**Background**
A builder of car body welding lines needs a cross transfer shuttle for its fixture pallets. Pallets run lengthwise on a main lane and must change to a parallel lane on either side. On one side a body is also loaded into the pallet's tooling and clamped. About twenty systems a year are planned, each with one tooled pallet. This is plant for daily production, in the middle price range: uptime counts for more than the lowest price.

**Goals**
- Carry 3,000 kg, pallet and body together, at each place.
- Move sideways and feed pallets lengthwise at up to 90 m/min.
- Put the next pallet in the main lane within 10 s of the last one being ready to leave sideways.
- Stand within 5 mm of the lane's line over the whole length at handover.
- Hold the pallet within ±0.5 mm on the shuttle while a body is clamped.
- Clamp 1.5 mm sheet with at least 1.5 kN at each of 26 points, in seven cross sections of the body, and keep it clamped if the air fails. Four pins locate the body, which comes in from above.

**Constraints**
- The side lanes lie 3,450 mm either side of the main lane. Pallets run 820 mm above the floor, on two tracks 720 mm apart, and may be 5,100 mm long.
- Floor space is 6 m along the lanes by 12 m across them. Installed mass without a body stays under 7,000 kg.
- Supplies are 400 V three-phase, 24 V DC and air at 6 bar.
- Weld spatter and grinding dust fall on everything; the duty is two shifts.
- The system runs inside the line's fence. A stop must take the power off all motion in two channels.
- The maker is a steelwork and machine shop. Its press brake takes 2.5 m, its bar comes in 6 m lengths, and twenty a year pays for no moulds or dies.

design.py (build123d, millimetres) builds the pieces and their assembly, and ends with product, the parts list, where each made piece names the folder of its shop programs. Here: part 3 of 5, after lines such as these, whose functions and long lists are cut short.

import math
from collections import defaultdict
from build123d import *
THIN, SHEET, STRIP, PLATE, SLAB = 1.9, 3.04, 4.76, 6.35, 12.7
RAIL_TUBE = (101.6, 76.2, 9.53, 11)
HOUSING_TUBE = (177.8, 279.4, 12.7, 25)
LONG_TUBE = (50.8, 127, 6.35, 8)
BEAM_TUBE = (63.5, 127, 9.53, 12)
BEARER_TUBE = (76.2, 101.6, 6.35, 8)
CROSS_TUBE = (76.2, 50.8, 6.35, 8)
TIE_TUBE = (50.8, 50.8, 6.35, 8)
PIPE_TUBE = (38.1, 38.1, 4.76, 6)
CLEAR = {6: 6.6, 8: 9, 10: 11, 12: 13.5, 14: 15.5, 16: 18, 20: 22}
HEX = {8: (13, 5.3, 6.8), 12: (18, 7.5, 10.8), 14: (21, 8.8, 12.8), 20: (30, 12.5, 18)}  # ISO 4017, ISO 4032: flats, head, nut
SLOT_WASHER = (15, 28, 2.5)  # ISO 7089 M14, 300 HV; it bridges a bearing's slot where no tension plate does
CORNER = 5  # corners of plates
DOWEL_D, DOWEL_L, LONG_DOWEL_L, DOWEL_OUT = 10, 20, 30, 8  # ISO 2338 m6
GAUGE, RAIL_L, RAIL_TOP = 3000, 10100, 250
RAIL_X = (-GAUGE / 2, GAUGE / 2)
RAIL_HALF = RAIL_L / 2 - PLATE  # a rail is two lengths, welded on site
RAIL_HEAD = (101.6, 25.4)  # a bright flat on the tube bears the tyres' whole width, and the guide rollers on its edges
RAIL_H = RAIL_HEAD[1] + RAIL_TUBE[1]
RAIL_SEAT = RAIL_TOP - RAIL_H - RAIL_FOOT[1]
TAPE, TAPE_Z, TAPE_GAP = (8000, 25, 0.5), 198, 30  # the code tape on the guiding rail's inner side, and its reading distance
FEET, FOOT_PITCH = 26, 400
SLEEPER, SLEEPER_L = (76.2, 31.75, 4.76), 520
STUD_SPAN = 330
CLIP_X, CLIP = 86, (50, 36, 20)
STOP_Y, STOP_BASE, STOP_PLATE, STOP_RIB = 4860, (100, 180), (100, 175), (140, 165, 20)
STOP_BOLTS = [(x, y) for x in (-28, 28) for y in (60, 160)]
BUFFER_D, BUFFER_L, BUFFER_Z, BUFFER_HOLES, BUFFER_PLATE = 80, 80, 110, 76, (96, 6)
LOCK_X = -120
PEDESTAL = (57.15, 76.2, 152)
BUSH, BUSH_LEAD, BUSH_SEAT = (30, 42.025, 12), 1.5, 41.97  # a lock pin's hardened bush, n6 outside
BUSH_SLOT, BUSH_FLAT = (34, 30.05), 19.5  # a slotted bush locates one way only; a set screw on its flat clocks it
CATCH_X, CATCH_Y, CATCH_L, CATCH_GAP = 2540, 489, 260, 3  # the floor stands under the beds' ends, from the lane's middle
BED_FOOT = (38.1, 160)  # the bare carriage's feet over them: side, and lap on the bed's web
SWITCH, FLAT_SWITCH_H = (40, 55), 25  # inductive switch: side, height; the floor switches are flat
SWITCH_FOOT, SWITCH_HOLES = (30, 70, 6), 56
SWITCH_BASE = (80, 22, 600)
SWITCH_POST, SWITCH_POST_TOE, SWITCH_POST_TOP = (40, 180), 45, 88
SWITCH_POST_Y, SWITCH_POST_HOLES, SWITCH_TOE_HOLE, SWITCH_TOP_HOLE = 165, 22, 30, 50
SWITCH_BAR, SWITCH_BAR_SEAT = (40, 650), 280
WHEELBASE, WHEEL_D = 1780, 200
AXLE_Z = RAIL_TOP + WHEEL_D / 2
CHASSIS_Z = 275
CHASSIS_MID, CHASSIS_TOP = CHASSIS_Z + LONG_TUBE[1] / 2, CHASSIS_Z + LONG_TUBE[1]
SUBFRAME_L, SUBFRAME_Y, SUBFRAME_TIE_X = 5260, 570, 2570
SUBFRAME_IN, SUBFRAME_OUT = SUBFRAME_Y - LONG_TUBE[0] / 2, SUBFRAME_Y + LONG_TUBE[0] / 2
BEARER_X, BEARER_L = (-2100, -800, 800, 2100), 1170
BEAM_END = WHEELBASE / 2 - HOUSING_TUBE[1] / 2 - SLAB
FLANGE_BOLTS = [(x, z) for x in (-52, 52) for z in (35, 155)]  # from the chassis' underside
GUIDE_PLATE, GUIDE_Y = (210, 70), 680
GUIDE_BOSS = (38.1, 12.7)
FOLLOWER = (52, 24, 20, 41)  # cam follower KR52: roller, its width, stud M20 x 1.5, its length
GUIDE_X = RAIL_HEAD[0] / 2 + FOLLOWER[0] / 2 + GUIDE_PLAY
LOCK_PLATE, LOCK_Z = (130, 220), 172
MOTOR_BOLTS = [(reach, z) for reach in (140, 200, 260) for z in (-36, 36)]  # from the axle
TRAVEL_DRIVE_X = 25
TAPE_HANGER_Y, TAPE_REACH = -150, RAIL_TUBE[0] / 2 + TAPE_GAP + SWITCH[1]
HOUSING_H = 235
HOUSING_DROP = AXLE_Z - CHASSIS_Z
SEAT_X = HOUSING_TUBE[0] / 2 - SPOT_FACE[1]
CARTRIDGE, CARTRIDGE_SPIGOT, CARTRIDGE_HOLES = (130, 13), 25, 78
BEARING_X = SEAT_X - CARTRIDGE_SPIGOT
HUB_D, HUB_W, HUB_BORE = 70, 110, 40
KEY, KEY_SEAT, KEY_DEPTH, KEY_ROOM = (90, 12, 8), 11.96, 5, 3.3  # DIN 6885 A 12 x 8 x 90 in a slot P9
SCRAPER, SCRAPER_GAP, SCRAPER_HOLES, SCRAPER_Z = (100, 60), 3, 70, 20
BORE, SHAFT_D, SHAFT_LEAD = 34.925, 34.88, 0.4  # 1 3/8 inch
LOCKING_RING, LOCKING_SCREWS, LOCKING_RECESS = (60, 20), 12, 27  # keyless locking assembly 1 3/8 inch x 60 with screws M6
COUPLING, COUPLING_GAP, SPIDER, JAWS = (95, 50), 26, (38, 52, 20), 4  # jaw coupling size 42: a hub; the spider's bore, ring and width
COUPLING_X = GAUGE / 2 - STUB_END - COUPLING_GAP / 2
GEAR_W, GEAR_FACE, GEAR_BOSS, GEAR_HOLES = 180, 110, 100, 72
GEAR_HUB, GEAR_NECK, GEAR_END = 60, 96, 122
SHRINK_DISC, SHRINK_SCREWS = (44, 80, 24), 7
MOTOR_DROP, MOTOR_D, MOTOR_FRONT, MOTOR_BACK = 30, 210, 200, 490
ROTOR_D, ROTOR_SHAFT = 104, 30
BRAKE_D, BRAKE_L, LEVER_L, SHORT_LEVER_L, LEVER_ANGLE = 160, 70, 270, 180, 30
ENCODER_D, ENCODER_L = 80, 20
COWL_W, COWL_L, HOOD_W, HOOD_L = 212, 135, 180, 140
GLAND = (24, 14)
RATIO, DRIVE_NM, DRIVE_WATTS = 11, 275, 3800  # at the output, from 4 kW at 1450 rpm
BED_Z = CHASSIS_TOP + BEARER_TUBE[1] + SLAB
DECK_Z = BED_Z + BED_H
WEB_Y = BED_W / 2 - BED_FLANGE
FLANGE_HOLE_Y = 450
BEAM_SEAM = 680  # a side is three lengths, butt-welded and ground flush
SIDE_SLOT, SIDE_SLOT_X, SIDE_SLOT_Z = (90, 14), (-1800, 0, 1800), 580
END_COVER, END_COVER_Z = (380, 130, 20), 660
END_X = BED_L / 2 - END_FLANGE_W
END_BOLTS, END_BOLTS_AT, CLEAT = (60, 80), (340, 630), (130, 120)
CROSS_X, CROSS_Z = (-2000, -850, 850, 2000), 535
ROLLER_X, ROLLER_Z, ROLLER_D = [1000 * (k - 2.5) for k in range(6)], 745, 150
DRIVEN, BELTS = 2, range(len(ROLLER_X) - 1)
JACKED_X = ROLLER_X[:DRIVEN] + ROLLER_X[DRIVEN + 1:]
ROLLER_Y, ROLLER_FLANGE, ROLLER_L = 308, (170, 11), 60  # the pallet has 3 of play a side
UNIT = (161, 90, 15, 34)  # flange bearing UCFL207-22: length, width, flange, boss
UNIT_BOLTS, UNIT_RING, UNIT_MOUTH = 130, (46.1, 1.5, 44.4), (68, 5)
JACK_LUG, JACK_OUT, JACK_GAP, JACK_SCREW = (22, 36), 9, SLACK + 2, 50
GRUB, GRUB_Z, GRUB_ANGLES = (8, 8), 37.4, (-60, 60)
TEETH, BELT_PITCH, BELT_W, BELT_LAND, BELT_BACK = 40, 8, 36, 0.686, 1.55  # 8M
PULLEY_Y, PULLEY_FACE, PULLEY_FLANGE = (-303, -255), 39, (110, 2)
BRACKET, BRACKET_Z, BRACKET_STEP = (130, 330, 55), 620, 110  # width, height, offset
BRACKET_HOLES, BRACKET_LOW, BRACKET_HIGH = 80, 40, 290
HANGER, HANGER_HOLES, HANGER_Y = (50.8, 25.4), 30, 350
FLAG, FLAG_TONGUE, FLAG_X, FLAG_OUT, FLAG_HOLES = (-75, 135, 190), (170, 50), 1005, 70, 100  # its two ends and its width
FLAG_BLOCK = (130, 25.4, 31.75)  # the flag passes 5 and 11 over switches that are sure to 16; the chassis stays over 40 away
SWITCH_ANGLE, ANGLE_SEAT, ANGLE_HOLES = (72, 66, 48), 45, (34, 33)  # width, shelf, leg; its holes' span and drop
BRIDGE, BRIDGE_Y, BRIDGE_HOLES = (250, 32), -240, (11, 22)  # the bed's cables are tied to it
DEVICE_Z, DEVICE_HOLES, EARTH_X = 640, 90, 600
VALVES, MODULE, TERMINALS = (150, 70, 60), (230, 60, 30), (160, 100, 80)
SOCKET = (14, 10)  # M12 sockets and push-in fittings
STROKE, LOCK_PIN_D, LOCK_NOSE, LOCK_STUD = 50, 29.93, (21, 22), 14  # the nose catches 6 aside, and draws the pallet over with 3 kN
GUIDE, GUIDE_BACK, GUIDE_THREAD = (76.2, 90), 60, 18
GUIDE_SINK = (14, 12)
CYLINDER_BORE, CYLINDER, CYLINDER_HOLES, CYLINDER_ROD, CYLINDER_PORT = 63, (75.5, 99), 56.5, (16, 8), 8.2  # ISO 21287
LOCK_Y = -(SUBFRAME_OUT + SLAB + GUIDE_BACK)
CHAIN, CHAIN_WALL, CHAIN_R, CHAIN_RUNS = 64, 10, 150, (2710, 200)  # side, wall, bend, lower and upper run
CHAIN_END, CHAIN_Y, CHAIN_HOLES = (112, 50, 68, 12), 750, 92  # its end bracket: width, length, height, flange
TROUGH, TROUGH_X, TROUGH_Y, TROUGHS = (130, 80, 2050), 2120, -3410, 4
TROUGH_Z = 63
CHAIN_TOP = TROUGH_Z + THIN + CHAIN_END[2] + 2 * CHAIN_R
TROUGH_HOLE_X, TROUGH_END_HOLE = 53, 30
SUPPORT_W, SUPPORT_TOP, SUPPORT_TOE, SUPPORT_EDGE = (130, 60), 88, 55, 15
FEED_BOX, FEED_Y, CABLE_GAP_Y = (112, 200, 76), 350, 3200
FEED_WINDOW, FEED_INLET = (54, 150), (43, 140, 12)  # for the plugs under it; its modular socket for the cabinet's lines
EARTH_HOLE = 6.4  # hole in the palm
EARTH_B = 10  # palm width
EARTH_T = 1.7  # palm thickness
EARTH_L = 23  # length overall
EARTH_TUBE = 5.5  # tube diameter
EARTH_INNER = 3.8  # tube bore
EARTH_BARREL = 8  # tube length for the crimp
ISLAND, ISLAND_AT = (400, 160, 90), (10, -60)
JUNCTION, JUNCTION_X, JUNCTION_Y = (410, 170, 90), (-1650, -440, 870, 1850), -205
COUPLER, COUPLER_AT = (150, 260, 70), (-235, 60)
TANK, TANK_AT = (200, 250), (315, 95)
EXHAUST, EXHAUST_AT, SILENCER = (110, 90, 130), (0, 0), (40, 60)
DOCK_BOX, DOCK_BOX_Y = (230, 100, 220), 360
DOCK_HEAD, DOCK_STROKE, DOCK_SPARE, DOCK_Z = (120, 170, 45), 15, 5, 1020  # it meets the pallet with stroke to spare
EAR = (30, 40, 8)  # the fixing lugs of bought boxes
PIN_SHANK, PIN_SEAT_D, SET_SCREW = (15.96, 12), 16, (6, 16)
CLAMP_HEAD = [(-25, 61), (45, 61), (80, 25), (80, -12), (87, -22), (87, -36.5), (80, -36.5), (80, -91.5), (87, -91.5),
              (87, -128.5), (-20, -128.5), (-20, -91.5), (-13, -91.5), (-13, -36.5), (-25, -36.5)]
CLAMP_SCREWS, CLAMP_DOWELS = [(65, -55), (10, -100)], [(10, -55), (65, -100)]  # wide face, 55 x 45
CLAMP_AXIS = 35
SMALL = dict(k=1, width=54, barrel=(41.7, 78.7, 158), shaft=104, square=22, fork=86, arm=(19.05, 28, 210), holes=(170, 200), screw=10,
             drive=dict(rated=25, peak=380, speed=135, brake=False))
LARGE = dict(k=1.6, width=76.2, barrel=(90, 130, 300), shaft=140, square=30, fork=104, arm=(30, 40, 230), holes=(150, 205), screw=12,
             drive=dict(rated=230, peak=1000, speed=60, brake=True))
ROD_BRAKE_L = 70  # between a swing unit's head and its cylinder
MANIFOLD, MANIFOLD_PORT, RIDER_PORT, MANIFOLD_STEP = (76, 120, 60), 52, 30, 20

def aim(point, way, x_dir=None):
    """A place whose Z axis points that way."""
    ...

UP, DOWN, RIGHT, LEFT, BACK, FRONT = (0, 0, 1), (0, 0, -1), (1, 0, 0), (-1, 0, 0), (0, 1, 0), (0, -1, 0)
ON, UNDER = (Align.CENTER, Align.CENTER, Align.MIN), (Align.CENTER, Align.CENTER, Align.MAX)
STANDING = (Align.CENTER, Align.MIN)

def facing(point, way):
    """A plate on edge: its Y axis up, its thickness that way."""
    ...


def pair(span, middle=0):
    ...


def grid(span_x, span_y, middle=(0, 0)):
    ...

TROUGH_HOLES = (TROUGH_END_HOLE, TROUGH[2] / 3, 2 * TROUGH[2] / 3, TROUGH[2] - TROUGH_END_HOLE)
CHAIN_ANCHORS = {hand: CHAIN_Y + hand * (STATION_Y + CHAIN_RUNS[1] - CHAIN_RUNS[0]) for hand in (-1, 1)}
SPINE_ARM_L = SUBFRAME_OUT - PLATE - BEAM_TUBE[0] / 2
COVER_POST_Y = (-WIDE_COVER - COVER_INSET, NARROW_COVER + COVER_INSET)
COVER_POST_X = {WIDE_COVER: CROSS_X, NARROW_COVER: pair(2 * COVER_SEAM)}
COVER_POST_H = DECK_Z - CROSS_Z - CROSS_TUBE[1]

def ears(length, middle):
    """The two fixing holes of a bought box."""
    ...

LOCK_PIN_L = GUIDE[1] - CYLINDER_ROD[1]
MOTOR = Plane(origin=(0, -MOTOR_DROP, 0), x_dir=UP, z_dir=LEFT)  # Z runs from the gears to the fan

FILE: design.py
def make_motor_rotor():
    """Pinion, cage, brake disc and fan on one shaft."""
    fan = MOTOR_BACK + BRAKE_L + ENCODER_L + 6
    with BuildPart() as rotor:
        with Locations(MOTOR.offset(40)):
            Cylinder(ROTOR_SHAFT / 2, fan - 15, align=ON)
        with Locations(MOTOR.offset((MOTOR_FRONT + MOTOR_BACK) / 2)):
            Cylinder(ROTOR_D / 2, 170)
            Cylinder(20, MOTOR_BACK - MOTOR_FRONT - 50.2)
        with Locations(MOTOR.offset(MOTOR_BACK + 6)):
            Cylinder(BRAKE_D / 2 - 15, 11.7)
        with Locations(MOTOR.offset(fan + 24)):
            Cylinder(85, 3)
        with BuildSketch(MOTOR.offset(fan)):
            with PolarLocations(55, 7):
                Rectangle(55, 3)
        extrude(amount=24)
    return rotor.part


LEVER = MOTOR.offset(MOTOR_BACK + BRAKE_L - 15).location * Rot(0, 0, -90 + LEVER_ANGLE) * Rot(0, 90, 0)


def make_motor_brake(lever):
    with BuildPart() as brake:
        with Locations(MOTOR.offset(MOTOR_BACK)):
            Cylinder(BRAKE_D / 2, BRAKE_L, align=ON)
        with Locations(LEVER):  # hand release
            Cylinder(6, lever, align=ON)
        with Locations(LEVER * Pos(0, 0, lever)):
            Cylinder(11, lever / 4, align=UNDER)
        with Locations(MOTOR.offset(MOTOR_BACK)):
            Cylinder(BRAKE_D / 2 - 13, 12, align=ON, mode=Mode.SUBTRACT)
            Hole(ROTOR_SHAFT / 2 + 2)
    return brake.part


def make_motor_encoder():
    with BuildPart() as encoder:
        with Locations(MOTOR.offset(MOTOR_BACK + BRAKE_L)):
            Cylinder(ENCODER_D / 2, ENCODER_L, align=ON)
            Hole(ROTOR_SHAFT / 2 + 0.5)
    return encoder.part


def fan_cowl(steps):
    """Eight-sided; steps: (across flats, distance from the motor's back)."""
    with BuildPart() as cowl:
        for wall, mode in ((0, Mode.ADD), (3, Mode.SUBTRACT)):
            for k, (width, along) in enumerate(steps):
                with BuildSketch(MOTOR.offset(MOTOR_BACK + along - wall * (k > 0))):
                    RegularPolygon(width / 2 - wall, 8, major_radius=False, rotation=22.5)
            loft(ruled=True, mode=mode)
        with BuildSketch(MOTOR.offset(MOTOR_BACK + steps[-1][1])):  # air inlet
            with GridLocations(14, 0, 7, 1):
                Rectangle(5, 80)
        extrude(amount=-3, mode=Mode.SUBTRACT)
        with Locations(LEVER):
            Cylinder(8, LEVER_L, align=ON, mode=Mode.SUBTRACT)
    return cowl.part


def make_short_cowl():
    return fan_cowl([(COWL_W, 0), (COWL_W, COWL_L - 16), (HOOD_W, COWL_L)])


def make_long_cowl():
    return fan_cowl([(COWL_W, 0), (COWL_W, COWL_L), (HOOD_W, COWL_L + 16), (HOOD_W, COWL_L + HOOD_L - 16), (HOOD_W - 32, COWL_L + HOOD_L)])


def make_cylinder_body():
    """Its front face is z = 0; the ports face -Y."""
    side, length = CYLINDER
    with BuildPart() as body:
        with BuildSketch():
            RectangleRounded(side, side, 6)
        extrude(amount=-length)
        with GridLocations(CYLINDER_HOLES, CYLINDER_HOLES, 2, 2):
            Hole(8 / 2, 16)
        Hole(CYLINDER_ROD[0] / 2 + 0.05, 20)
        with Locations((0, 0, -17)):
            Cylinder(CYLINDER_BORE / 2, STROKE + 12, align=UNDER, mode=Mode.SUBTRACT)
        with Locations(*[aim((0, -side / 2, z), FRONT) for z in CYLINDER_SOCKETS]):
            Cylinder(SOCKET[0] / 2, SOCKET[1], align=ON)
    return body.part


CYLINDER_SOCKETS = (CYLINDER_PORT - CYLINDER[1], -CYLINDER_PORT, -CYLINDER[1] / 2)  # out, in, end switches


def make_cylinder_rod():
    diameter, proud = CYLINDER_ROD
    with BuildPart() as rod:
        with Locations((0, 0, -17 - STROKE)):
            Cylinder(CYLINDER_BORE / 2 - 0.05, 12, align=UNDER)
            Cylinder(diameter / 2, 17 + STROKE + proud, align=ON)
        with Locations((0, 0, proud)):
            Hole(10 / 2, 16)
    return rod.part


def clamp_sockets(size, back):
    """(y, z) of a clamp's two air ports and its sensor plug, from the lowest up; back is 1, or -1 for those on its front."""
    k, (_, depth, length) = size["k"], size["barrel"]
    neck, y = CLAMP_HEAD[9][1] * k, CLAMP_AXIS * k + back * depth / 2
    return [(y, neck - length + 11), (y, neck - 11), (CLAMP_HEAD[9 if back > 0 else 10][0] * k, neck + 20)]


def clamp_body(size, back, brake=0):
    k, width, (thick, depth, length) = size["k"], size["width"], size["barrel"]
    neck = CLAMP_HEAD[9][1] * k
    with BuildPart() as body:
        with BuildSketch(Plane.YZ) as head:
            Polygon(*[(y * k, z * k) for y, z in CLAMP_HEAD[::-1]], align=None)
            fillet(head.vertices().filter_by_position(Axis.Y, 0, 100 * k), 12 * k)
        extrude(amount=width / 2, both=True)
        with BuildSketch(Plane.XY.offset(neck)):
            with Locations((0, CLAMP_AXIS * k)):
                RectangleRounded(thick - 3, depth - 3, 14 * k)
        extrude(amount=-length)
        with Locations((0, CLAMP_AXIS * k, neck - 11), (0, CLAMP_AXIS * k, neck - length + 11)):  # end caps
            Box(thick, depth, 22)
        if brake:
            with Locations((0, CLAMP_AXIS * k, neck)):
                Box(thick, depth, brake, align=UNDER)
        with Locations((0, CLAMP_AXIS * k, CLAMP_HEAD[0][1] * k)):  # manual release
            Cylinder(5 * k, 11 * k, align=ON)
        with Locations(*[aim((0, y, z), (0, back, 0)) for y, z in clamp_sockets(size, back)]):
            Cylinder(SOCKET[0] / 2, SOCKET[1], align=ON)
        with Locations(aim((0, 0, 0), RIGHT)):
            Hole(0.75 * size["square"] + 0.05)
        for hand in (-1, 1):
            with Locations(*[aim((hand * width / 2, y * k, z * k), (hand, 0, 0)) for y, z in CLAMP_SCREWS]):
                Hole(size["screw"] / 2, 15)
            with Locations(*[aim((hand * width / 2, y * k, z * k), (hand, 0, 0)) for y, z in CLAMP_DOWELS]):
                Hole(DOWEL_D / 2, 10)
    return body.part


def clamp_arm(size, hole, way):
    """The square shaft with the maker's forked arm."""
    fork, square, (thick, height, reach) = size["fork"], size["square"], size["arm"]
    with BuildPart() as arm:
        with BuildSketch(Plane.YZ):
            Circle(square)
            Rectangle(fork, height, align=(Align.MAX, Align.CENTER))
        extrude(amount=size["shaft"] / 2 - 5, both=True)
        Box(size["width"] + 0.4, 2 * fork, 3 * square, mode=Mode.SUBTRACT)
        with Locations((0, -fork, 0)):
            Box(size["shaft"] - 10, 12, height, align=(Align.CENTER, Align.MAX, Align.CENTER))
            Box(thick, reach - fork, height, align=(Align.CENTER, Align.MAX, Align.CENTER))
        Box(size["shaft"], square, square)
        Cylinder(0.75 * square, size["width"] + 2, rotation=(0, 90, 0))
        with Locations(*[aim((0, -y, 0), way) for y in size["holes"]]):
            Hole(hole / 2)
    return arm.part


def make_clamp_body():
    return clamp_body(SMALL, 1)


def make_clamp_arm():
    return clamp_arm(SMALL, CLEAR[8], UP)


def make_swing_clamp_body():
    return clamp_body(LARGE, -1, ROD_BRAKE_L)


def make_swing_clamp_arm():
    return clamp_arm(LARGE, CLEAR[12], RIGHT)


def device(size, sockets, socket=SOCKET):
    """A sealed unit that is screwed on from behind; its sockets stand on its face."""
    with BuildPart() as box:
        with BuildSketch():
            RectangleRounded(*size[:2], CORNER)
        extrude(amount=size[2])
        with Locations(*[(x, y, size[2]) for x, y in sockets]):
            Cylinder(socket[0] / 2, SOCKET[1], align=ON)
        with Locations(aim((0, 0, 0), DOWN, RIGHT)), GridLocations(DEVICE_HOLES, 0, 2, 1):
            Hole(6 / 2, 12)
    return box.part


VALVE_PORTS = [(x, y) for y in (-15, 15) for x in range(-60, 61, 24)]
MODULE_PORTS = [(x, y) for y in (-15, 15) for x in range(-90, 91, 30)]
TERMINAL_PORTS = [(x, -15) for x in range(-54, 55, 36)] + [(54, 25)]  # the last is for the bed's earth wire


def make_valve_block():
    return device(VALVES, VALVE_PORTS)


def make_io_module():
    return device(MODULE, MODULE_PORTS)


def make_terminal_box():
    return device(TERMINALS, TERMINAL_PORTS, GLAND)


def eared_box(size, sockets, screw=8):
    """A sealed box with a chamfered top and a fixing lug at each end. sockets: (point, direction)."""
    length, width, height = size
    with BuildPart() as box:
        with BuildSketch():
            RectangleRounded(length, width, CORNER)
        extrude(amount=height)
        chamfer(box.edges().group_by(Axis.Z)[-1], 3)
        Box(length + 2 * EAR[0], *EAR[1:], align=ON)
        with Locations(*ears(length, (0, 0))):
            Hole(CLEAR[screw] / 2)
        with Locations(*[aim(*socket) for socket in sockets]):
            Cylinder(SOCKET[0] / 2, SOCKET[1], align=ON)
    return box.part


JUNCTION_PORTS = [((x, 50, JUNCTION[2]), UP) for x in range(-150, 151, 60)]
COUPLER_PORTS = [((x, -100, COUPLER[2]), UP) for x in range(-60, 61, 20)]
ISLAND_PORTS = ([((ISLAND[0] / 2, y, z), RIGHT) for z in (70, 50, 30) for y in (-66, -48, -30)] + [((-ISLAND[0] / 2, 30, 50), LEFT)]
                + [((ISLAND[0] / 2, y, 50), RIGHT) for y in (15, 60)])
DOCK_PORTS = [((DOCK_BOX[0] / 2, -25, z), RIGHT) for z in (120, 160)]
MANIFOLD_INLETS = [((x, -MANIFOLD[2] / 2, MANIFOLD_PORT), FRONT) for x in (0, -40)]
TANK_PORTS = [((-TANK[0] / 2 + 1, 0, z), LEFT) for z in (107, 135)]
EXHAUST_PORTS = [((EXHAUST[0] / 2, 0, 107), RIGHT), ((-EXHAUST[0] / 2, 0, 107), LEFT), ((0, 0, EXHAUST[2]), UP)]  # inlet, outlet, plug


def make_junction_box():
    return eared_box(JUNCTION, JUNCTION_PORTS)


def make_bus_coupler():
    return eared_box(COUPLER, COUPLER_PORTS)


def make_valve_island():
    with BuildPart() as island:
        add(eared_box(ISLAND, ISLAND_PORTS))
        with Locations((0, 0, ISLAND[2])), GridLocations(36, 0, 10, 1):  # ten valves
            Box(30, ISLAND[1] - 20, 45, align=ON)
    return island.part


def make_exhaust_valve():
    with BuildPart() as valve:
        add(eared_box(EXHAUST, EXHAUST_PORTS))
        with Locations(aim((0, EXHAUST[1] / 2, EXHAUST[2] / 2), BACK)):
            Cylinder(SILENCER[0] / 2, SILENCER[1], align=ON)
    return valve.part


def make_docking_box():
    return eared_box(DOCK_BOX, DOCK_PORTS)


def manifold(rows):
    outlets = [((hand * MANIFOLD[1] / 2, y, z), (hand, 0, 0)) for z in rows for hand in (-1, 1) for y in (-MANIFOLD_STEP, 0, MANIFOLD_STEP)]
    return eared_box((MANIFOLD[1], MANIFOLD[2], MANIFOLD[0]), MANIFOLD_INLETS + outlets, 6)


def make_manifold():
    return manifold([MANIFOLD_PORT])


def make_swing_manifold():
    return manifold([MANIFOLD_PORT, RIDER_PORT])


def make_air_tank():
    diameter, height = TANK
    with BuildPart() as tank:
        Cylinder(diameter / 2, height, align=ON)
        fillet(tank.edges().sort_by(Axis.Z)[-1], 10)
        Box(diameter + 2 * EAR[0], *EAR[1:], align=ON)
        with Locations(*[aim(*port) for port in TANK_PORTS]):
            Cylinder(SOCKET[0] / 2, SOCKET[1], align=ON)
        with Locations((0, 0, EAR[2])):
            Cylinder(diameter / 2 - 4, height - 2 * EAR[2], align=ON, mode=Mode.SUBTRACT)
        with Locations(*ears(diameter, (0, 0))):
            Hole(CLEAR[8] / 2)
    return tank.part


DOCK_RISE = DOCK_Z - BRACKET_Z - BRACKET_HIGH
DOCK_REACH = WEB_Y + PLATE + BRACKET[2] - DOCK_BOX_Y - DOCK_BOX[1] / 2
DOCK_SOCKETS = (-36, -12, 12, 36)


def make_docking_head():
    """Its back is z = 0, with the two screws on the X axis."""
    with BuildPart() as head:
        with BuildSketch():
            with Locations((0, -15)):
                RectangleRounded(*DOCK_HEAD[:2], CORNER, align=STANDING)
        extrude(amount=DOCK_HEAD[2])
        with Locations((0, DOCK_RISE, DOCK_HEAD[2])), GridLocations(60, 0, 2, 1):
            Hole(10.05, 12)
            with Locations((0, 0, -12)):
                Cylinder(16, DOCK_STROKE + DOCK_SPARE + 8, align=UNDER, mode=Mode.SUBTRACT)
        with Locations(aim((0, 0, 0), DOWN, RIGHT)), GridLocations(SWITCH_HOLES, 0, 2, 1):
            Hole(6 / 2, 16)
        with Locations(*[(x, DOCK_RISE, 0) for x in DOCK_SOCKETS]):
            Cylinder(SOCKET[0] / 2, SOCKET[1], align=UNDER)
    return head.part


def make_docking_plate():
    """The coupling plate on its two pistons, against the pallet; its contacts and air couplings aren't drawn"""
    with BuildPart() as plate:
        with Locations((0, DOCK_RISE, DOCK_REACH)):
            Box(110, 70, 10, align=UNDER)
        with Locations((0, DOCK_RISE, DOCK_HEAD[2] - 12 - DOCK_SPARE)), GridLocations(60, 0, 2, 1):
            Cylinder(15.95, 8, align=UNDER)
            Cylinder(10, DOCK_REACH - DOCK_HEAD[2] + DOCK_SPARE + 5, align=ON)
    return plate.part


LANES = [(-8, -7, 14), (8, -7, 14), (-6, 8, 10), (6, 8, 10)]  # across the chain, toward its bend, and diameter: two motor cables, 24 V with fieldbus, air
FEED_SOCKETS = [(x, z, diameter) for z, diameter in ((22, GLAND[0]), (56, SOCKET[0])) for x in (-20, 20)]  # at each end, for those four
FEED_PORTS = [(x, y) for x in (-15, 15) for y in (-60, -20, 20, 60)]

def make_feed_box():
    width, length, height = FEED_BOX
    with BuildPart() as box:
        with BuildSketch():
            RectangleRounded(width, length, CORNER)
        extrude(amount=height)
        for x, z, diameter in FEED_SOCKETS:
            with Locations(aim((x, 0, z), BACK)):
                Cylinder(diameter / 2, length + 2 * SOCKET[1])
        with Locations(*FEED_PORTS):
            Cylinder(SOCKET[0] / 2, SOCKET[1], align=UNDER)
        with Locations((0, 0, height)):
            Box(*FEED_INLET, align=ON)
        with Locations(aim((0, 0, 0), DOWN, RIGHT)), GridLocations(CHAIN_HOLES, 0, 2, 1):
            Hole(6 / 2, 14)
    return box.part


def make_earth_lug():
    end = EARTH_L - EARTH_B / 2
    with BuildPart() as lug:
        with BuildSketch():
            Circle(EARTH_B / 2)
            with Locations((EARTH_B / 4, 0)):
                Rectangle(EARTH_B / 2 + 0.2, EARTH_B)
            Circle(EARTH_HOLE / 2, mode=Mode.SUBTRACT)
        extrude(amount=EARTH_T)
        with BuildSketch(Plane.YZ.offset(EARTH_B / 2)):  # the flat palm opens into the tube
            with Locations((0, EARTH_T / 2)):
                RectangleRounded(EARTH_B, EARTH_T, 0.2 * EARTH_T)
        with BuildSketch(Plane.YZ.offset(end - EARTH_BARREL)):
            with Locations((0, EARTH_TUBE / 2)):
                RectangleRounded(EARTH_TUBE, EARTH_TUBE, EARTH_TUBE / 2 - 0.02)  # as good as round
        loft()
        with BuildSketch(Plane.YZ.offset(end - EARTH_BARREL)):
            with Locations((0, EARTH_TUBE / 2)):
                Circle(EARTH_TUBE / 2)
        extrude(amount=EARTH_BARREL)
        with BuildSketch(Plane.YZ.offset(end)):
            with Locations((0, EARTH_TUBE / 2)):
                Circle(EARTH_INNER / 2)
        extrude(amount=-EARTH_BARREL, mode=Mode.SUBTRACT)
        with Locations((end - EARTH_BARREL + 1.3, 0, EARTH_TUBE)):
            Cylinder(0.8, EARTH_TUBE, mode=Mode.SUBTRACT)  # to see that the wire is home
    return lug.part


def make_chain_bracket():
    width, length, height, flange = CHAIN_END
    with BuildPart() as bracket:
        with BuildSketch(Plane.XZ):
            Rectangle(width, flange, align=STANDING)
            with Locations((0, height / 2)):
                RectangleRounded(height, height, CORNER)
                RectangleRounded(CHAIN - 2 * CHAIN_WALL, CHAIN - 2 * CHAIN_WALL, CORNER, mode=Mode.SUBTRACT)
        extrude(amount=length / 2, both=True)
        with GridLocations(CHAIN_HOLES, 0, 2, 1):
            Hole(6 / 2)
    return bracket.part


# Layout: where each copy lies, what it moves with, what holds it, and the step at which it goes in

PLACES, BODIES = defaultdict(list), defaultdict(list, frame=[])
JOINS, JOINTS, COUPLES, DRIVES, CABLES, STOPS = [], [], [], [], [], []
HALF_TURN = Rot(0, 0, 180)
FLIPPED_X, FLIPPED_Y = Pos(0, 0, STRIP) * Rot(0, 180, 0), Pos(0, 0, STRIP) * Rot(180, 0, 0)  # a cover or flag, laid on its other face


def against(way):
    return tuple(-v for v in way)


def sides(hand):
    """The far side as drawn, the near side turned end for end."""
    return Pos() if hand > 0 else HALF_TURN


def upright(x, y, z):
    """A plate in the YZ plane, its thickness toward +X."""
    return aim((x, y, z), RIGHT, BACK)


class Group:
    """Pieces that are put together aside, in coordinates of their own."""

    def __init__(self, name, at, body):
        self.name, self.at, self.body, self.steps = name, at, body, []

    def point(self, point):
        return [round(v, 3) for v in (self.at * Pos(*point)).position]

    def way(self, way):
        return [round(a - b, 3) + 0 for a, b in zip(self.point(way), self.point((0, 0, 0)))]

    def part(self, name, at=Pos(), body=None):
        return Group(name, self.at * at, body or self.body)

    def copy(self, piece, place, body=None):
        PLACES[piece].append(self.at * place)
        name = f"{piece}-{len(PLACES[piece])}"
        BODIES[body or self.body].append(name)
        return name

    def step(self, names, way=UP, travel=150):
        self.steps.append({"put": names, "from": self.way(way), "travel": travel})

    def put(self, piece, places, way=UP, travel=150, body=None, **joins):
        """One step. A join is given as weld=copy or weld=[copies]; it holds for each new copy."""
        names = [self.copy(piece, place, body) for place in (places if isinstance(places, list) else [places])]
        self.step(names, way, travel)
        for kind, others in joins.items():
            JOINS.extend([name, other, kind] for name in names for other in (others if isinstance(others, list) else [others]))
        return names if isinstance(places, list) else names[0]

    def screw(self, piece, points, way=UP, travel=60, body=None):
        return self.put(piece, [aim(point, way) for point in points], way, travel, body)

    def take(self, group, way=UP, travel=300):
        self.steps.append({"group": group.name, "steps": group.steps})
        self.step(["@" + group.name], way, travel)

    def joint(self, name, kind, point, axis, on=None, **more):
        JOINTS.append({"name": name, "type": kind, "on": on or self.body, "moves": name, "at": self.point(point), "axis": self.way(axis), **more})
        return name

    def run(self, corners, radius):
        """The points and directions of a cable's way, with its corners rounded."""
        corners = [Vector(*corner) for corner in corners]
        ways = [(b - a).normalized() for a, b in zip(corners, corners[1:])]
        points = [(corners[0], ways[0])]
        for corner, before, after in zip(corners[1:], ways, ways[1:]):
            if before.get_angle(after) > 0.5:
                back = radius * max(math.tan(math.radians(before.get_angle(after)) / 2), 0.5)
                points += [(corner - before * back, before), (corner + after * back, after)]
        return [[self.body, self.point(tuple(p)), self.way(tuple(w))] for p, w in [*points, (corners[-1], ways[-1])]]

    def cable(self, kind, corners):
        diameter, finish = kind
        CABLES.append({"d": diameter, "finish": finish, "through": self.run(corners, 3.4 * diameter)})


POWER, BUS, SIGNAL, EARTH = (14, "black rubber"), (8, "#3b2a6b plastic"), (5, "black rubber"), (5, "#8fb81e plastic")
HOSE, WIDE_HOSE, MAIN_HOSE = [(diameter, "#1f6f6f plastic") for diameter in (6, 8, 10)]
TWIN_HOSE = (12, "black rubber")  # the two hoses from a valve, drawn as one
CYLINDER_LINES, SWING_LINES = (HOSE, HOSE, SIGNAL), (WIDE_HOSE, WIDE_HOSE, SIGNAL)


def spot(place, point):
    return tuple((place * Pos(*point)).position)


def mouth(place, socket):
    """Where a cable meets a socket (point, direction) of the box at that place."""
    return spot(place, tuple(Vector(socket[0]) + Vector(socket[1]) * SOCKET[1]))


def fit_buffer(group, seat, way):
    buffer, backing = group.copy("Buffer", seat), group.copy("Buffer plate", seat)
    group.step([backing, buffer], way)
    JOINS.append([buffer, backing, "glue"])  # as sold
    group.screw("Screw M8x16", [spot(seat, (*hole, BUFFER_PLATE[1])) for hole in grid(BUFFER_HOLES, BUFFER_HOLES)], way, 100)
    return buffer


def fit_end_stop(floor, x, hand):
    stop = floor.part(f"end stop {len(PLACES['Buffer']) + 1}", Pos(x, 0, RAIL_TOP) * sides(hand) * Pos(0, STOP_Y, 0))
    base = stop.put("Stop base", Pos())
    plate = stop.put("Stop plate", facing((0, SLAB, SLAB), FRONT), weld=base)
    stop.put("Stop rib", upright(-SLAB / 2, SLAB, SLAB), travel=200, weld=[base, plate])
    buffer = fit_buffer(stop, facing((0, 0, SLAB + BUFFER_Z), FRONT), FRONT)
    floor.take(stop)
    floor.screw("Screw M12x35", [spot(stop.at, (*hole, SLAB)) for hole in STOP_BOLTS], travel=200)
    return buffer


def fit_track(floor):
    feet = [(x, FOOT_PITCH * (k - (FEET - 1) / 2)) for x in RAIL_X for k in range(FEET)]
    studs = [(stud_x, y) for x, y in feet for stud_x in pair(STUD_SPAN, x)]
    back = PLATE + SLEEPER[1]
    soles = floor.put("Sole", [Pos(*foot, 0) for foot in feet])
    sleepers = floor.part("sleepers")
    channels = sleepers.put("Sleeper", [aim((*foot, back), DOWN, RIGHT) for foot in feet])
    sleepers.screw("Levelling stud", [(*at, back - SLEEPER[2]) for at in studs], DOWN, 240)
    sleepers.screw("Nut M20", [(*at, back) for at in studs], UP, 210)
    floor.take(sleepers)
    JOINS.extend([channel, sole, "weld"] for channel, sole in zip(channels, soles))  # all welds are MAG; their beads and bevels aren't drawn
    floor.screw("Nut M20", [(*at, RAIL_SEAT - SLAB - HEX[20][2]) for at in studs], UP, 140)
    floor.put("Rail plate", [Pos(*foot, RAIL_SEAT - SLAB) for foot in feet])
    floor.screw("Nut M20", [(*at, RAIL_SEAT) for at in studs], UP, 120)
    rails = {}
    for k, x in enumerate(RAIL_X, 1):
        line, before = floor.part(f"rail {k}", Pos(x, 0, 0)), ([], [], [])
        for hand in (-1, 1):
            foot = line.put("Rail foot", sides(hand) * Pos(0, 0, RAIL_SEAT), (0, hand, 0), weld=before[0])
            web = line.put("Rail", sides(hand) * Pos(0, 0, RAIL_TOP - RAIL_HEAD[1]), weld=[foot, *before[1]])
            rails[x, hand] = line.put("Rail head", sides(hand) * Pos(0, 0, RAIL_TOP - RAIL_HEAD[1]), weld=[web, *before[2]])
            line.put("Rail cap", facing((0, hand * RAIL_HALF, RAIL_TOP - RAIL_H / 2), (0, hand, 0)), (0, hand, 0), weld=web)
            before = [foot], [*before[1], web], [rails[x, hand]]
        if x < 0:
            line.put("Code tape", facing((RAIL_TUBE[0] / 2, 0, TAPE_Z), RIGHT), RIGHT, glue=before[1])
        floor.take(line)
    floor.put("Rail clip", [Pos(*foot, RAIL_SEAT) * sides(hand) * Pos(CLIP_X, 0, 0) for foot in feet for hand in (-1, 1)])
    floor.screw("Screw M12x35", [(clip_x, y, RAIL_SEAT + CLIP[2]) for x, y in feet for clip_x in pair(2 * CLIP_X, x)], UP, 140)
    return rails, {(x, hand): fit_end_stop(floor, x, hand) for x in RAIL_X for hand in (-1, 1)}


def fit_locator(floor, y):
    locator = floor.part(f"locator {len(PLACES['Pedestal']) + 1}", Pos(LOCK_X, y + LOCK_Y, 0))
    pedestal = locator.put("Pedestal", Pos(0, 0, SLAB + PEDESTAL[2]), weld=locator.put("Locator plate", Pos()))
    locator.put("Slotted bush", Pos(0, 0, SLAB + PEDESTAL[2] - BUSH[2]), press=pedestal)  # its slot leaves the way across the rails to the guide rollers
    locator.screw("Set screw", [(0, BUSH_FLAT + SET_SCREW[1], SLAB + PEDESTAL[2] - BUSH[2] / 2)], BACK)
    floor.take(locator)


def fit_bed_stand(floor, x, y):
    """It catches a bed's end if the lane's rollers stand too low to take their half of a pallet. Its foot is that of a rail."""
    stand = floor.part(f"bed stand {len(PLACES['Catch tube']) + 1}", Pos(x, y, 0) * Rot(0, 0, 90))
    back, seat, studs = PLATE + SLEEPER[1], CHASSIS_Z - CATCH_GAP - LONG_TUBE[1], pair(STUD_SPAN)
    channel = stand.put("Sleeper", aim((0, 0, back), DOWN, RIGHT))
    stand.screw("Levelling stud", [(stud, 0, back - SLEEPER[2]) for stud in studs], DOWN, 240)
    stand.screw("Nut M20", [(stud, 0, back) for stud in studs], UP, 210)
    stand.put("Sole", Pos(), DOWN, weld=channel)
    stand.screw("Nut M20", [(stud, 0, seat - SLAB - HEX[20][2]) for stud in studs], UP, 140)
    plate = stand.put("Rail plate", Pos(0, 0, seat - SLAB))
    stand.put("Catch tube", Pos(0, 0, seat + LONG_TUBE[1] / 2), weld=plate)
    stand.screw("Nut M20", [(stud, 0, seat) for stud in studs], UP, 120)
    floor.take(stand)


def fit_switch(group, place, way, piece="Proximity switch", height=SWITCH[1]):
    group.put(piece, place, way, 60)
    group.screw("Screw M6x12", [spot(place, (0, y, SWITCH_FOOT[2])) for y in pair(SWITCH_HOLES)], way, 70)
    return mouth(place, ((-SWITCH[0] / 2, 0, height / 2), LEFT))


def fit_pallet_switch(group, point, way):
    """On an angle whose shelf points that way, as the switch's socket does. Gives that socket."""
    place = aim(point, UP, Vector(way).cross(Vector(UP)))
    group.put("Switch angle", place, way, 60)
    group.screw("Screw M6x16", [spot(place, (x, PLATE, -ANGLE_HOLES[1])) for x in pair(ANGLE_HOLES[0])], way, 80)
    return fit_switch(group, place * Pos(0, ANGLE_SEAT, 0) * Rot(0, 0, -90), UP)


def fit_earth_lug(group, place, way):
    """On a screw of its own, on a spot that is left bare. Gives the place of its tube."""
    group.put("Earth lug", place, way, 30)
    group.screw("Earth screw", [spot(place, (0, 0, EARTH_T))], way, 30)
    return spot(place, (EARTH_L - EARTH_B / 2, 0, EARTH_TUBE / 2))


def fit_switch_stand(floor, x, y, kind):
    """Gives the places of its switches' sockets."""
    stand = floor.part(f"switch stand {len(PLACES['Switch base']) + 1}", Pos(x, y, 0))
    stand.put("Nut strip", Pos(0, 0, SWITCH_BASE[1] - SHEET - PLATE), DOWN, weld=stand.put("Switch base", Rot(0, 0, 90)))
    posts = {"base": [], "post": [0], "bar": pair(2 * SWITCH_POST_Y)}[kind]
    for post_y in posts:
        stand.put("Switch post", Pos(0, post_y + SWITCH_TOE_HOLE, SWITCH_BASE[1]))
        stand.screw("Screw M6x16", [(hole, post_y, SWITCH_BASE[1] + PLATE) for hole in pair(SWITCH_POST_HOLES)], UP, 190)
    middle, top = SWITCH_TOE_HOLE + SWITCH_TOP_HOLE, SWITCH_BASE[1] + SWITCH_POST[1]
    seats = [(middle, top)] if kind == "post" else []
    if kind == "bar":
        stand.put("Switch bar", Pos(0, middle, top))
        stand.screw("Screw M6x14", [(0, hole, top + PLATE) for post_y in posts for hole in pair(SWITCH_HOLES, middle + post_y)])
        seats = [(seat, top + PLATE) for seat in pair(2 * SWITCH_BAR_SEAT, middle)]
    sockets = [stand.point(fit_switch(stand, Pos(0, *seat) * HALF_TURN, UP, "Floor switch", FLAT_SWITCH_H)) for seat in seats]
    floor.take(stand)
    return sockets


def fit_trough(floor, switches):
    web_x, hole_x = TROUGH_X + TROUGH_HOLE_X + SUPPORT_EDGE - SUPPORT_TOP, TROUGH_X + TROUGH_HOLE_X
    starts = [TROUGH_Y + k * TROUGH[2] for k in range(TROUGHS)]
    floor.put("Joint support", [Pos(web_x, y, 0) * Rot(0, 0, -90) for y in [*starts, starts[-1] + TROUGH[2]]])
    floor.put("Trough support", [Pos(web_x, y + hole, 0) * Rot(0, 0, -90) for y in starts for hole in TROUGH_HOLES[1:3]])
    trough = floor.part("trough")
    for y in starts:
        trough.put("Feed trough" if 0 < FEED_Y - y < TROUGH[2] else "Trough", Pos(TROUGH_X, y, TROUGH_Z) * Rot(0, 0, 90))
    trough.put("Feed box", Pos(TROUGH_X, FEED_Y, TROUGH_Z + THIN))
    trough.put("Chain bracket", [Pos(TROUGH_X, y, TROUGH_Z + THIN) for y in CHAIN_ANCHORS.values()])
    trough.screw("Cover screw", [(x, y, TROUGH_Z) for y in (FEED_Y, *CHAIN_ANCHORS.values()) for x in pair(CHAIN_HOLES, TROUGH_X)], DOWN)
    floor.take(trough)
    floor.screw("Trough screw", [(hole_x, y + hole, TROUGH_Z + THIN) for y in starts for hole in TROUGH_HOLES], UP, 100)
    under, low = TROUGH_Z + THIN - SOCKET[1], SIGNAL[0] / 2 + 1
    for k, ((x, y, z), (port_x, port_y)) in enumerate(zip(switches, FEED_PORTS)):  # along the floor, between two feet under the station
        drop, gap, lane = x + 25, math.copysign(CABLE_GAP_Y, y) + 7 * k, TROUGH_X + TROUGH[0] / 2 + 10 + 6 * k
        floor.cable(SIGNAL, [(x, y, z), (drop, y, z), (drop, y, low), (drop, gap, low), (lane, gap, low), (lane, FEED_Y + port_y, low),
                             (TROUGH_X + port_x, FEED_Y + port_y, low), (TROUGH_X + port_x, FEED_Y + port_y, under)])
    lug = fit_earth_lug(floor, aim((web_x + PLATE / 2, starts[2], TROUGH_Z / 2), RIGHT, FRONT), RIGHT)
    port = TROUGH_X + FEED_PORTS[-1][0], FEED_Y + FEED_PORTS[-1][1]
    floor.cable(EARTH, [(*port, under), (*port, lug[2]), (lug[0], lug[1] - 100, lug[2]), lug])


CHAIN_Z = TROUGH_Z + THIN + CHAIN_END[2] / 2 + CHAIN_R


def fit_chassis(carriage, loaded):
    """The welded frame between wheel blocks and bed."""
    chassis = carriage.part(f"chassis of {carriage.name}")
    ends, faces = {}, {}
    if loaded:
        inner = chassis.put("Inner beam", [Pos(x, 0, CHASSIS_MID) for x in RAIL_X])
        inner = inner + chassis.put("Subframe tie", [Pos(x, 0, CHASSIS_TOP - LONG_TUBE[3] - TIE_TUBE[1] / 2) for x in pair(2 * SUBFRAME_TIE_X)])
        for hand in (-1, 1):
            way = (0, hand, 0)
            faces[hand] = chassis.put("Long tube", Pos(0, hand * SUBFRAME_Y, CHASSIS_MID), way, weld=inner)
            for x in RAIL_X:
                out = (math.copysign(1, x), 0, 0)
                chassis.put("Long tube cap", facing((out[0] * SUBFRAME_L / 2, hand * SUBFRAME_Y, CHASSIS_MID), out), out, weld=faces[hand])
                ends[x, hand] = chassis.put("Beam stub", Pos(x, hand * (SUBFRAME_OUT + BEAM_END) / 2, CHASSIS_MID), way, weld=faces[hand])
        for x in BEARER_X:
            middle = CHASSIS_TOP + BEARER_TUBE[1] / 2
            bearer = chassis.put("Bearer", Pos(x, 0, middle), weld=list(faces.values()))
            for hand in (-1, 1):
                chassis.put("Bearer cap", facing((x, hand * BEARER_L / 2, middle), (0, hand, 0)), (0, hand, 0), weld=bearer)
            chassis.put("Bed pad", [Pos(x, hand * FLANGE_HOLE_Y, BED_Z - SLAB) * sides(hand) for hand in (-1, 1)], weld=bearer)
        over_flag, over_tape = faces[-1], inner[0]
    else:
        spine = chassis.put("Spine", Pos(0, 0, CHASSIS_MID))
        for x in RAIL_X:
            ends[x, -1] = ends[x, 1] = chassis.put("End beam", Pos(x, 0, CHASSIS_MID), (math.copysign(1, x), 0, 0), weld=spine)
            for hand in (-1, 1):
                stool = chassis.put("Stool", Pos(x, hand * FLANGE_HOLE_Y, CHASSIS_TOP + BEARER_TUBE[1] / 2), weld=ends[x, 1])
                chassis.put("Bed pad", Pos(x, hand * FLANGE_HOLE_Y, BED_Z - SLAB) * sides(-hand), weld=stool)
        middle = (BEAM_TUBE[0] + SPINE_ARM_L) / 2
        for hand in (-1, 1):
            way = (0, hand, 0)
            arm = chassis.put("Spine arm", Pos(LOCK_X, hand * middle, CHASSIS_MID), way, weld=spine)
            faces[hand] = chassis.put("Long tube cap", facing((LOCK_X, hand * (SUBFRAME_OUT - PLATE), CHASSIS_MID), way), way, weld=arm)
        over_flag = chassis.put("Flag arm", Pos(FLAG_X, -middle, CHASSIS_Z + PIPE_TUBE[1] / 2), FRONT, weld=spine)
        over_tape = ends[RAIL_X[0], 1]
    chassis.put("Lock plate", facing((LOCK_X, -SUBFRAME_OUT, LOCK_Z), FRONT), FRONT, weld=faces[-1])
    chassis.put("Flag block", Pos(FLAG_X, -SUBFRAME_Y, CHASSIS_Z - FLAG_BLOCK[2]), DOWN, weld=over_flag)
    chassis.put("Tape hanger", Pos(RAIL_X[0], TAPE_HANGER_Y, CHASSIS_Z) * Rot(0, 0, -90), DOWN, weld=over_tape)
    chassis.put("Motor lug", upright(LUG_FACE, SUBFRAME_OUT, CHASSIS_MID), BACK, weld=faces[1])
    for (x, hand), beam in ends.items():
        chassis.put("End flange", facing((x, hand * BEAM_END, CHASSIS_Z), (0, hand, 0)), (0, hand, 0), weld=beam)
        if x < 0:  # only this rail guides, so that an error of gauge can't bind
            plate = chassis.put("Guide plate", Pos(x, hand * GUIDE_Y, CHASSIS_Z - SLAB), DOWN, weld=beam)
            chassis.put("Guide boss", [Pos(boss, hand * GUIDE_Y, FOLLOWER_Z) for boss in pair(2 * GUIDE_X, x)], DOWN, weld=plate)
    carriage.take(chassis)


LUG_FACE = TRAVEL_DRIVE_X - GEAR_FACE - 2 * SLAB
FOLLOWER_Z = CHASSIS_Z - SLAB - GUIDE_BOSS[1]


def fit_wheel_block(parent, x, hand, wheel, driven, loaded):
    """hand: 1 on the far axle, -1 on the near one. Gives the group, what it meets a stop with, its tyre and axle."""
    block = parent.part(f"wheel block {len(PLACES['Wheel']) + 1}", Pos(x, hand * WHEELBASE / 2, AXLE_Z) * sides(hand))
    inward = (-hand * math.copysign(1, x), 0, 0)
    outward, line = against(inward), aim((0, 0, 0), inward, UP)
    _, length, wall, _ = HOUSING_TUBE
    housing = nose = block.put("Wheel housing", Pos())
    block.put("Pierced lid" if loaded else "Housing lid", Pos(0, 0, HOUSING_H - HOUSING_DROP), weld=housing)
    if driven and not loaded:  # this end faces the other carriage
        pad = facing((0, length / 2, SLAB + BUFFER_Z - WHEEL_D / 2), BACK)
        block.put("Buffer pad", pad, BACK, weld=housing)
        nose = fit_buffer(block, pad * Pos(0, 0, SLAB), BACK)
    block.put("Scraper", facing((0, length / 2 - wall, SCRAPER_GAP - WHEEL_D / 2), FRONT), DOWN, 60)
    block.screw("Countersunk screw", [(hole, length / 2, SCRAPER_Z - HOUSING_DROP) for hole in pair(SCRAPER_HOLES)], BACK)
    shod = block.part(f"wheel {len(PLACES['Wheel']) + 1}", body=wheel)
    centre = shod.put("Wheel", line)
    band, tyre = shod.copy("Tyre band", line), shod.copy("Tyre", line)
    shod.step([band, tyre], inward, 120)
    JOINS.append([band, centre, "press"])
    block.take(shod, DOWN, 220)
    keyed = block.part(f"axle {len(PLACES['Wheel'])}", body=wheel)
    shaft = keyed.put("Driven axle" if driven else "Idle axle", line)
    keyed.put("Key", line * aim((HUB_BORE / 2 - KEY_DEPTH, 0, 0), RIGHT, UP), UP, 30, press=shaft)
    block.take(keyed, inward, 200)
    JOINS.append([shaft, centre, "press"])  # the press bears on the hub through the other seat
    block.put("Axle spacer", line * Pos(0, 0, -BEARING_X), outward, 80, wheel)
    for way in (outward, inward):
        side = aim((0, 0, 0), way, UP)
        inner = block.copy("Bearing inner ring", side * Pos(0, 0, BEARING_X), wheel)
        outer = block.copy("Bearing outer ring", side * Pos(0, 0, BEARING_X))
        block.step([inner, outer], way, 120)
        JOINS.append([inner, shaft, "press"])
        block.put("Bearing cartridge", side * Pos(0, 0, SEAT_X), way, 120)
        block.screw("Screw M10x25", [spot(side, (*hole, SEAT_X + CARTRIDGE[1])) for hole in grid(CARTRIDGE_HOLES, CARTRIDGE_HOLES)], way, 100)
    return block, nose, tyre, shaft


def fit_gearmotor(parent, name, place, output, shaft, pieces):
    """Its shrink disc squeezes the hollow shaft onto the shaft. Gives the group, and stator and rotor."""
    unit = parent.part(name, place)
    turning = unit.joint(f"{name} rotor", "hinge", (-MOTOR_FRONT, -MOTOR_DROP, 0), LEFT)
    case, stator, brake, cowl = [unit.copy(piece, Pos()) for piece in pieces]
    hollow, rotor = unit.copy("Gear output", Pos(), output), unit.copy("Motor rotor", Pos(), turning)
    disc = unit.copy("Shrink disc", Pos(0, 0, GEAR_END - SHRINK_DISC[2]), output)
    unit.step([case, hollow, disc, stator, rotor, brake, unit.copy("Motor encoder", Pos()), cowl])
    JOINS.append([hollow, shaft, "press"])
    COUPLES.append({"follows": turning, "drive": output, "ratio": RATIO, "between": [rotor, hollow], "unit": True})
    return unit, [stator, rotor]


def fit_flange_plate(unit, piece, turn=Pos()):
    unit.put(piece, turn * Pos(0, 0, -GEAR_FACE - SLAB), DOWN)
    unit.screw("Screw M10x25", [(*hole, -GEAR_FACE - SLAB) for hole in grid(GEAR_HOLES, GEAR_HOLES)], DOWN)


def fit_running_gear(carriage, n, rails, loaded):
    """Wheel blocks, travel drive and guide rollers. Gives what meets the stops at its far and its near end."""
    travel, axle_y = f"travel {n}", WHEELBASE / 2
    driven = carriage.joint(f"driven axle {n}", "hinge", (0, axle_y, AXLE_Z), RIGHT)
    drive = carriage.part(f"travel drive {n}")
    shaft = drive.put("Connecting shaft", aim((0, axle_y, AXLE_Z), RIGHT, UP), body=driven)
    # On the bare carriage the motor points inward, under the bed
    unit, motor = fit_gearmotor(drive, f"travel motor {n}", aim((TRAVEL_DRIVE_X, axle_y, AXLE_Z), RIGHT, FRONT if loaded else BACK), driven, shaft,
                                ("Travel gear case", "Travel motor stator", "Travel motor brake", "Travel motor cowl"))
    fit_flange_plate(unit, "Motor plate", Pos() if loaded else HALF_TURN)
    drive.take(unit, RIGHT, GAUGE / 2)
    DRIVES.append({"joint": travel, "by": motor, "rated": PULL, "peak": 1.5 * DRIVE_NM / (WHEEL_D / 2000), "speed": TOP_SPEED, "brake": True})
    noses = {}
    for x in RAIL_X:
        out = math.copysign(1, x)
        middle = aim((out * COUPLING_X, axle_y, AXLE_Z), (-out, 0, 0), UP)  # the coupling takes up what the welded chassis is out of line
        hubs = [drive.copy("Coupling hub", middle * turn, driven) for turn in (Pos(), Rot(180, 0, 180 / JAWS))]
        drive.step([*hubs, drive.copy("Coupling spider", middle, driven)], (out, 0, 0))
        block, noses[1], tyre, stub = fit_wheel_block(drive, x, 1, driven, True, loaded)
        drive.take(block, (out, 0, 0), 150)
        JOINS.extend([hub, held, "press"] for hub, held in zip(hubs, (shaft, stub)))
    COUPLES.insert(0, {"follows": driven, "drive": travel, "between": [tyre, rails[x]], "friction": True})
    carriage.take(drive, BACK, 600)
    carriage.screw("Screw M12x25", [(LUG_FACE, axle_y - reach, AXLE_Z + z) for reach, z in MOTOR_BOLTS], LEFT)
    for x, side in zip(RAIL_X, ("left", "right")):
        idle = carriage.joint(f"{side} idle wheel {n}", "hinge", (x, -axle_y, AXLE_Z), RIGHT)
        block, noses[-1], tyre, _ = fit_wheel_block(carriage, x, -1, idle, False, loaded)
        carriage.take(block, FRONT, 150)
        COUPLES.append({"follows": idle, "drive": travel, "between": [tyre, rails[x]], "friction": True})
    for hand in (-1, 1):
        carriage.screw("Screw M12x25", [(rail + x, hand * BEAM_END, CHASSIS_Z + z) for rail in RAIL_X for x, z in FLANGE_BOLTS], (0, -hand, 0))
    for k, (x, y) in enumerate(grid(2 * GUIDE_X, 2 * GUIDE_Y, (RAIL_X[0], 0)), 1):
        roller = carriage.joint(f"guide roller {n}{'abcd'[k - 1]}", "hinge", (x, y, FOLLOWER_Z - FOLLOWER[1] / 2), UP)
        carriage.step([carriage.copy("Guide roller stud", Pos(x, y, FOLLOWER_Z)), carriage.copy("Guide roller", Pos(x, y, FOLLOWER_Z), roller)], DOWN, 80)
        carriage.screw("Guide roller nut", [(x, y, CHASSIS_Z)])
    return noses


def fit_lock(parent, name, place, out, ports):
    """out: how far the pin stands out as drawn; ports: the cylinder's turn. Gives the group and its sockets."""
    lock = parent.part(name + " unit", place)
    lock.joint(name, "slide", (0, 0, -GUIDE[1] / 4), UP, range=[-out, STROKE - out])
    lock.put("Lock guide", Pos())
    front = Pos(0, 0, -GUIDE[1]) * Rot(0, 0, ports)
    cylinder = lock.part(name + " cylinder")
    body, rod = cylinder.copy("Lock cylinder", front), cylinder.copy("Lock cylinder rod", front * Pos(0, 0, out), name)
    cylinder.step([body, rod])
    cylinder.put("Lock pin", Pos(0, 0, out - LOCK_PIN_L), UP, 40, name)
    lock.take(cylinder, DOWN, 160)
    lock.screw("Screw M8x90", [(*hole, -GUIDE_SINK[1]) for hole in grid(CYLINDER_HOLES, CYLINDER_HOLES)], UP, 160)
    DRIVES.append({"joint": name, "by": [body, rod], "rated": 1680, "peak": 1870, "speed": 100})
    STOPS.extend({"joint": name, "at": end, "between": [rod, body]} for end in (-out, STROKE - out))
    return lock, [mouth(place * front, ((0, -CYLINDER[0] / 2, z), FRONT)) for z in CYLINDER_SOCKETS]


def bolt_flange_bearing(bed, k, hand, loaded):
    x, way, slotted = ROLLER_X[k], (0, hand, 0), k != DRIVEN
    bolts, seat = pair(UNIT_BOLTS, x), WEB_Y + PLATE
    if slotted and loaded:
        bed.put("Tension plate", facing((x, hand * seat, ROLLER_Z), way), way, 60)
        seat += PLATE
    elif slotted:
        bed.screw("Slot washer", [(bolt, hand * seat, ROLLER_Z) for bolt in bolts], way, 60)
        seat += SLOT_WASHER[2]
    bed.put("Lock nut M14", [aim((bolt, hand * (WEB_Y - UNIT[2]), ROLLER_Z), against(way)) for bolt in bolts], UP, 120)
    bed.screw("Bolt M14x50" if slotted else "Bolt M14x40", [(bolt, hand * seat, ROLLER_Z) for bolt in bolts], way, 100)


def fit_roller_shaft(bed, n, k, loaded):
    """Only its far bearing is bolted yet. Gives its joint, the shaft, a roller, and its pulleys by the belt that each carries."""
    x = ROLLER_X[k]
    name = bed.joint(f"rollers {n}{'abcdef'[k]}", "hinge", (x, 0, ROLLER_Z), BACK)
    group = bed.part(name + " shaft", Pos(x, 0, ROLLER_Z), name)
    shaft = group.put("Drive shaft" if k == DRIVEN else "Roller shaft", aim((0, 0, 0), BACK, UP))
    pulleys = {}
    for belt in sorted({k - 1, k} & set(BELTS), key=lambda b: -PULLEY_Y[b % 2]):
        pulleys[belt] = group.put("Pulley", aim((0, PULLEY_Y[belt % 2], 0), BACK, RIGHT), FRONT, 560)
        group.put("Locking ring", aim((0, PULLEY_Y[belt % 2] + LOCKING_RECESS, 0), FRONT), FRONT, 560, press=[shaft, pulleys[belt]])
    for hand in (-1, 1):
        way = (0, hand, 0)
        roller = group.put("Roller", aim((0, hand * ROLLER_Y, 0), way, UP), way, 420)
        group.put("Locking ring", aim((0, hand * (ROLLER_Y + ROLLER_L - LOCKING_RECESS), 0), way), way, 420, press=[shaft, roller])
        seat = aim((0, hand * WEB_Y, 0), against(way), RIGHT)
        inner = group.copy("Flange bearing ring", aim((0, hand * WEB_Y, 0), against(way), UP))
        group.step([group.copy("Flange bearing", seat, bed.body), inner], way, 330)
        for angle in GRUB_ANGLES:
            out = Vector(UP).rotate(Axis.Y, angle)
            grub = group.copy("Grub screw", aim(out * (SHAFT_D / 2 + GRUB[1]) + (0, hand * (WEB_Y - GRUB_Z), 0), out))
            group.steps.append({"put": [grub], "path": [list(out * 6), [0, -2 * hand, 0], list(out * 60)]})
    bed.take(group, UP, 200)
    bolt_flange_bearing(bed, k, 1, loaded)
    return name, shaft, roller, pulleys


def jack_point(x, hand, back, out=0):
    """So far from the inner end of a shaft's bearing, and so far out from the web."""
    return x - math.copysign(UNIT[0] / 2 + back, x), hand * (WEB_Y - out), ROLLER_Z


def fit_belts(bed, shafts, loaded):
    """They go over the shafts' near ends, the inner row first, and are jacked tight one by one from the driven shaft outward."""
    belts = {}
    for k in sorted(BELTS, key=lambda b: -PULLEY_Y[b % 2]):
        middle = PULLEY_Y[k % 2] + PULLEY_FLANGE[1] + PULLEY_FACE / 2
        belts[k] = bed.copy("Toothed belt", aim((ROLLER_X[k], middle - BELT_W / 2, ROLLER_Z), BACK, RIGHT))
        bed.steps.append({"put": [belts[k]], "in_place": "threaded"})
    for k in sorted(BELTS, key=lambda b: abs(b + 0.5 - DRIVEN)):
        driver, follower = (shafts[k], shafts[k + 1]) if k >= DRIVEN else (shafts[k + 1], shafts[k])
        COUPLES.append({"follows": follower[0], "drive": driver[0], "between": [follower[3][k], driver[3][k]], "belt": belts[k]})
    for k in range(len(ROLLER_X)):
        bolt_flange_bearing(bed, k, -1, loaded)
    for x in JACKED_X:
        for piece, back in (("Nut M8", JACK_GAP + SLAB), ("Jack screw", JACK_SCREW)):
            bed.screw(piece, [jack_point(x, hand, back, JACK_OUT) for hand in (-1, 1)], LEFT if x > 0 else RIGHT, 44)


def fit_bed_frame(bed, loaded):
    cross = dict(zip(CROSS_X, bed.put("Cross member", [Pos(x, 0, CROSS_Z + CROSS_TUBE[1] / 2) for x in CROSS_X])))
    for hand in (-1, 1):
        way, place = (0, hand, 0), sides(hand) * Pos(0, WEB_Y, BED_Z)
        lengths = {end: bed.put("Right side" if end == hand else "Left side", place, way, weld=[bar for x, bar in cross.items() if x * end > 0]) for end in (-1, 1)}
        lengths[0] = bed.put("Idle side" if hand > 0 else "Drive side", place, way, weld=list(lengths.values()))
        for end in (-1, 1):
            cleat = aim((end * (END_X - SLAB / 2) - SLAB / 2, hand * WEB_Y, END_BOLTS_AT[1]), RIGHT, way)
            bed.put("Cleat", cleat, (end, 0, 0), weld=lengths[end])
            if not loaded:  # down to the floor stands, over which the other carriage's chassis passes
                bed.put("Bed foot", Pos(end * CATCH_X, hand * (WEB_Y - BED_FOOT[0] / 2), CHASSIS_Z), DOWN, weld=lengths[end])
        for x in JACKED_X:
            lug = aim(jack_point(x, hand, JACK_GAP), LEFT if x > 0 else RIGHT, against(way))
            bed.put("Jack lug", lug, against(way), 60, weld=lengths[(x > BEAM_SEAM) - (x < -BEAM_SEAM)])
        if loaded and hand < 0:
            for end, x in zip((-1, 0, 1), SIDE_SLOT_X):
                bed.put("Slot cover", facing((x, -WEB_Y - PLATE, SIDE_SLOT_Z), FRONT), FRONT, weld=lengths[end])
    for y, row in zip(COVER_POST_Y, COVER_POST_X.values()):
        for x in row:
            bed.put("Cover post", facing((x, y + SLAB / 2, DECK_Z - COVER_POST_H), FRONT), UP, 250, weld=cross[x])
    for x in CROSS_X[1:]:
        bed.put("Cable bridge", upright(x - PLATE / 2, BRIDGE_Y, CROSS_Z + CROSS_TUBE[1]), UP, 250, weld=cross[x])
    bed.put("Hanger", Pos(CROSS_X[-1], HANGER_Y, CHAIN_TOP + SLAB), DOWN, weld=cross[CROSS_X[-1]])
    for end in (-1, 1):
        plate = bed.put("Bed end", Pos(end * END_X, 0, BED_Z) * Rot(0, 0, -90 * end), (end, 0, 0))
        if loaded:
            bed.put("End cover", facing((end * (END_X + PLATE), 0, END_COVER_Z), (end, 0, 0)), (end, 0, 0), weld=plate)
        bed.screw("Screw M10x20", [(end * (END_X + PLATE), hand * y, z) for hand in (-1, 1) for y, z in grid(*END_BOLTS, END_BOLTS_AT)], (end, 0, 0))


def fit_device(bed, piece, x, size, ports):
    """On the near web, under the wide cover. Gives its free sockets."""
    place = aim((x, -WEB_Y, DEVICE_Z), BACK, RIGHT)
    bed.put(piece, place, BACK)
    bed.screw("Screw M6x16", [(hole, -WEB_Y - PLATE, DEVICE_Z) for hole in pair(DEVICE_HOLES, x)], FRONT, 70)
    return [spot(place, (*port, size[2] + SOCKET[1])) for port in ports]


UNDERPASS = 455  # cables leave the bed between its side and the subframe
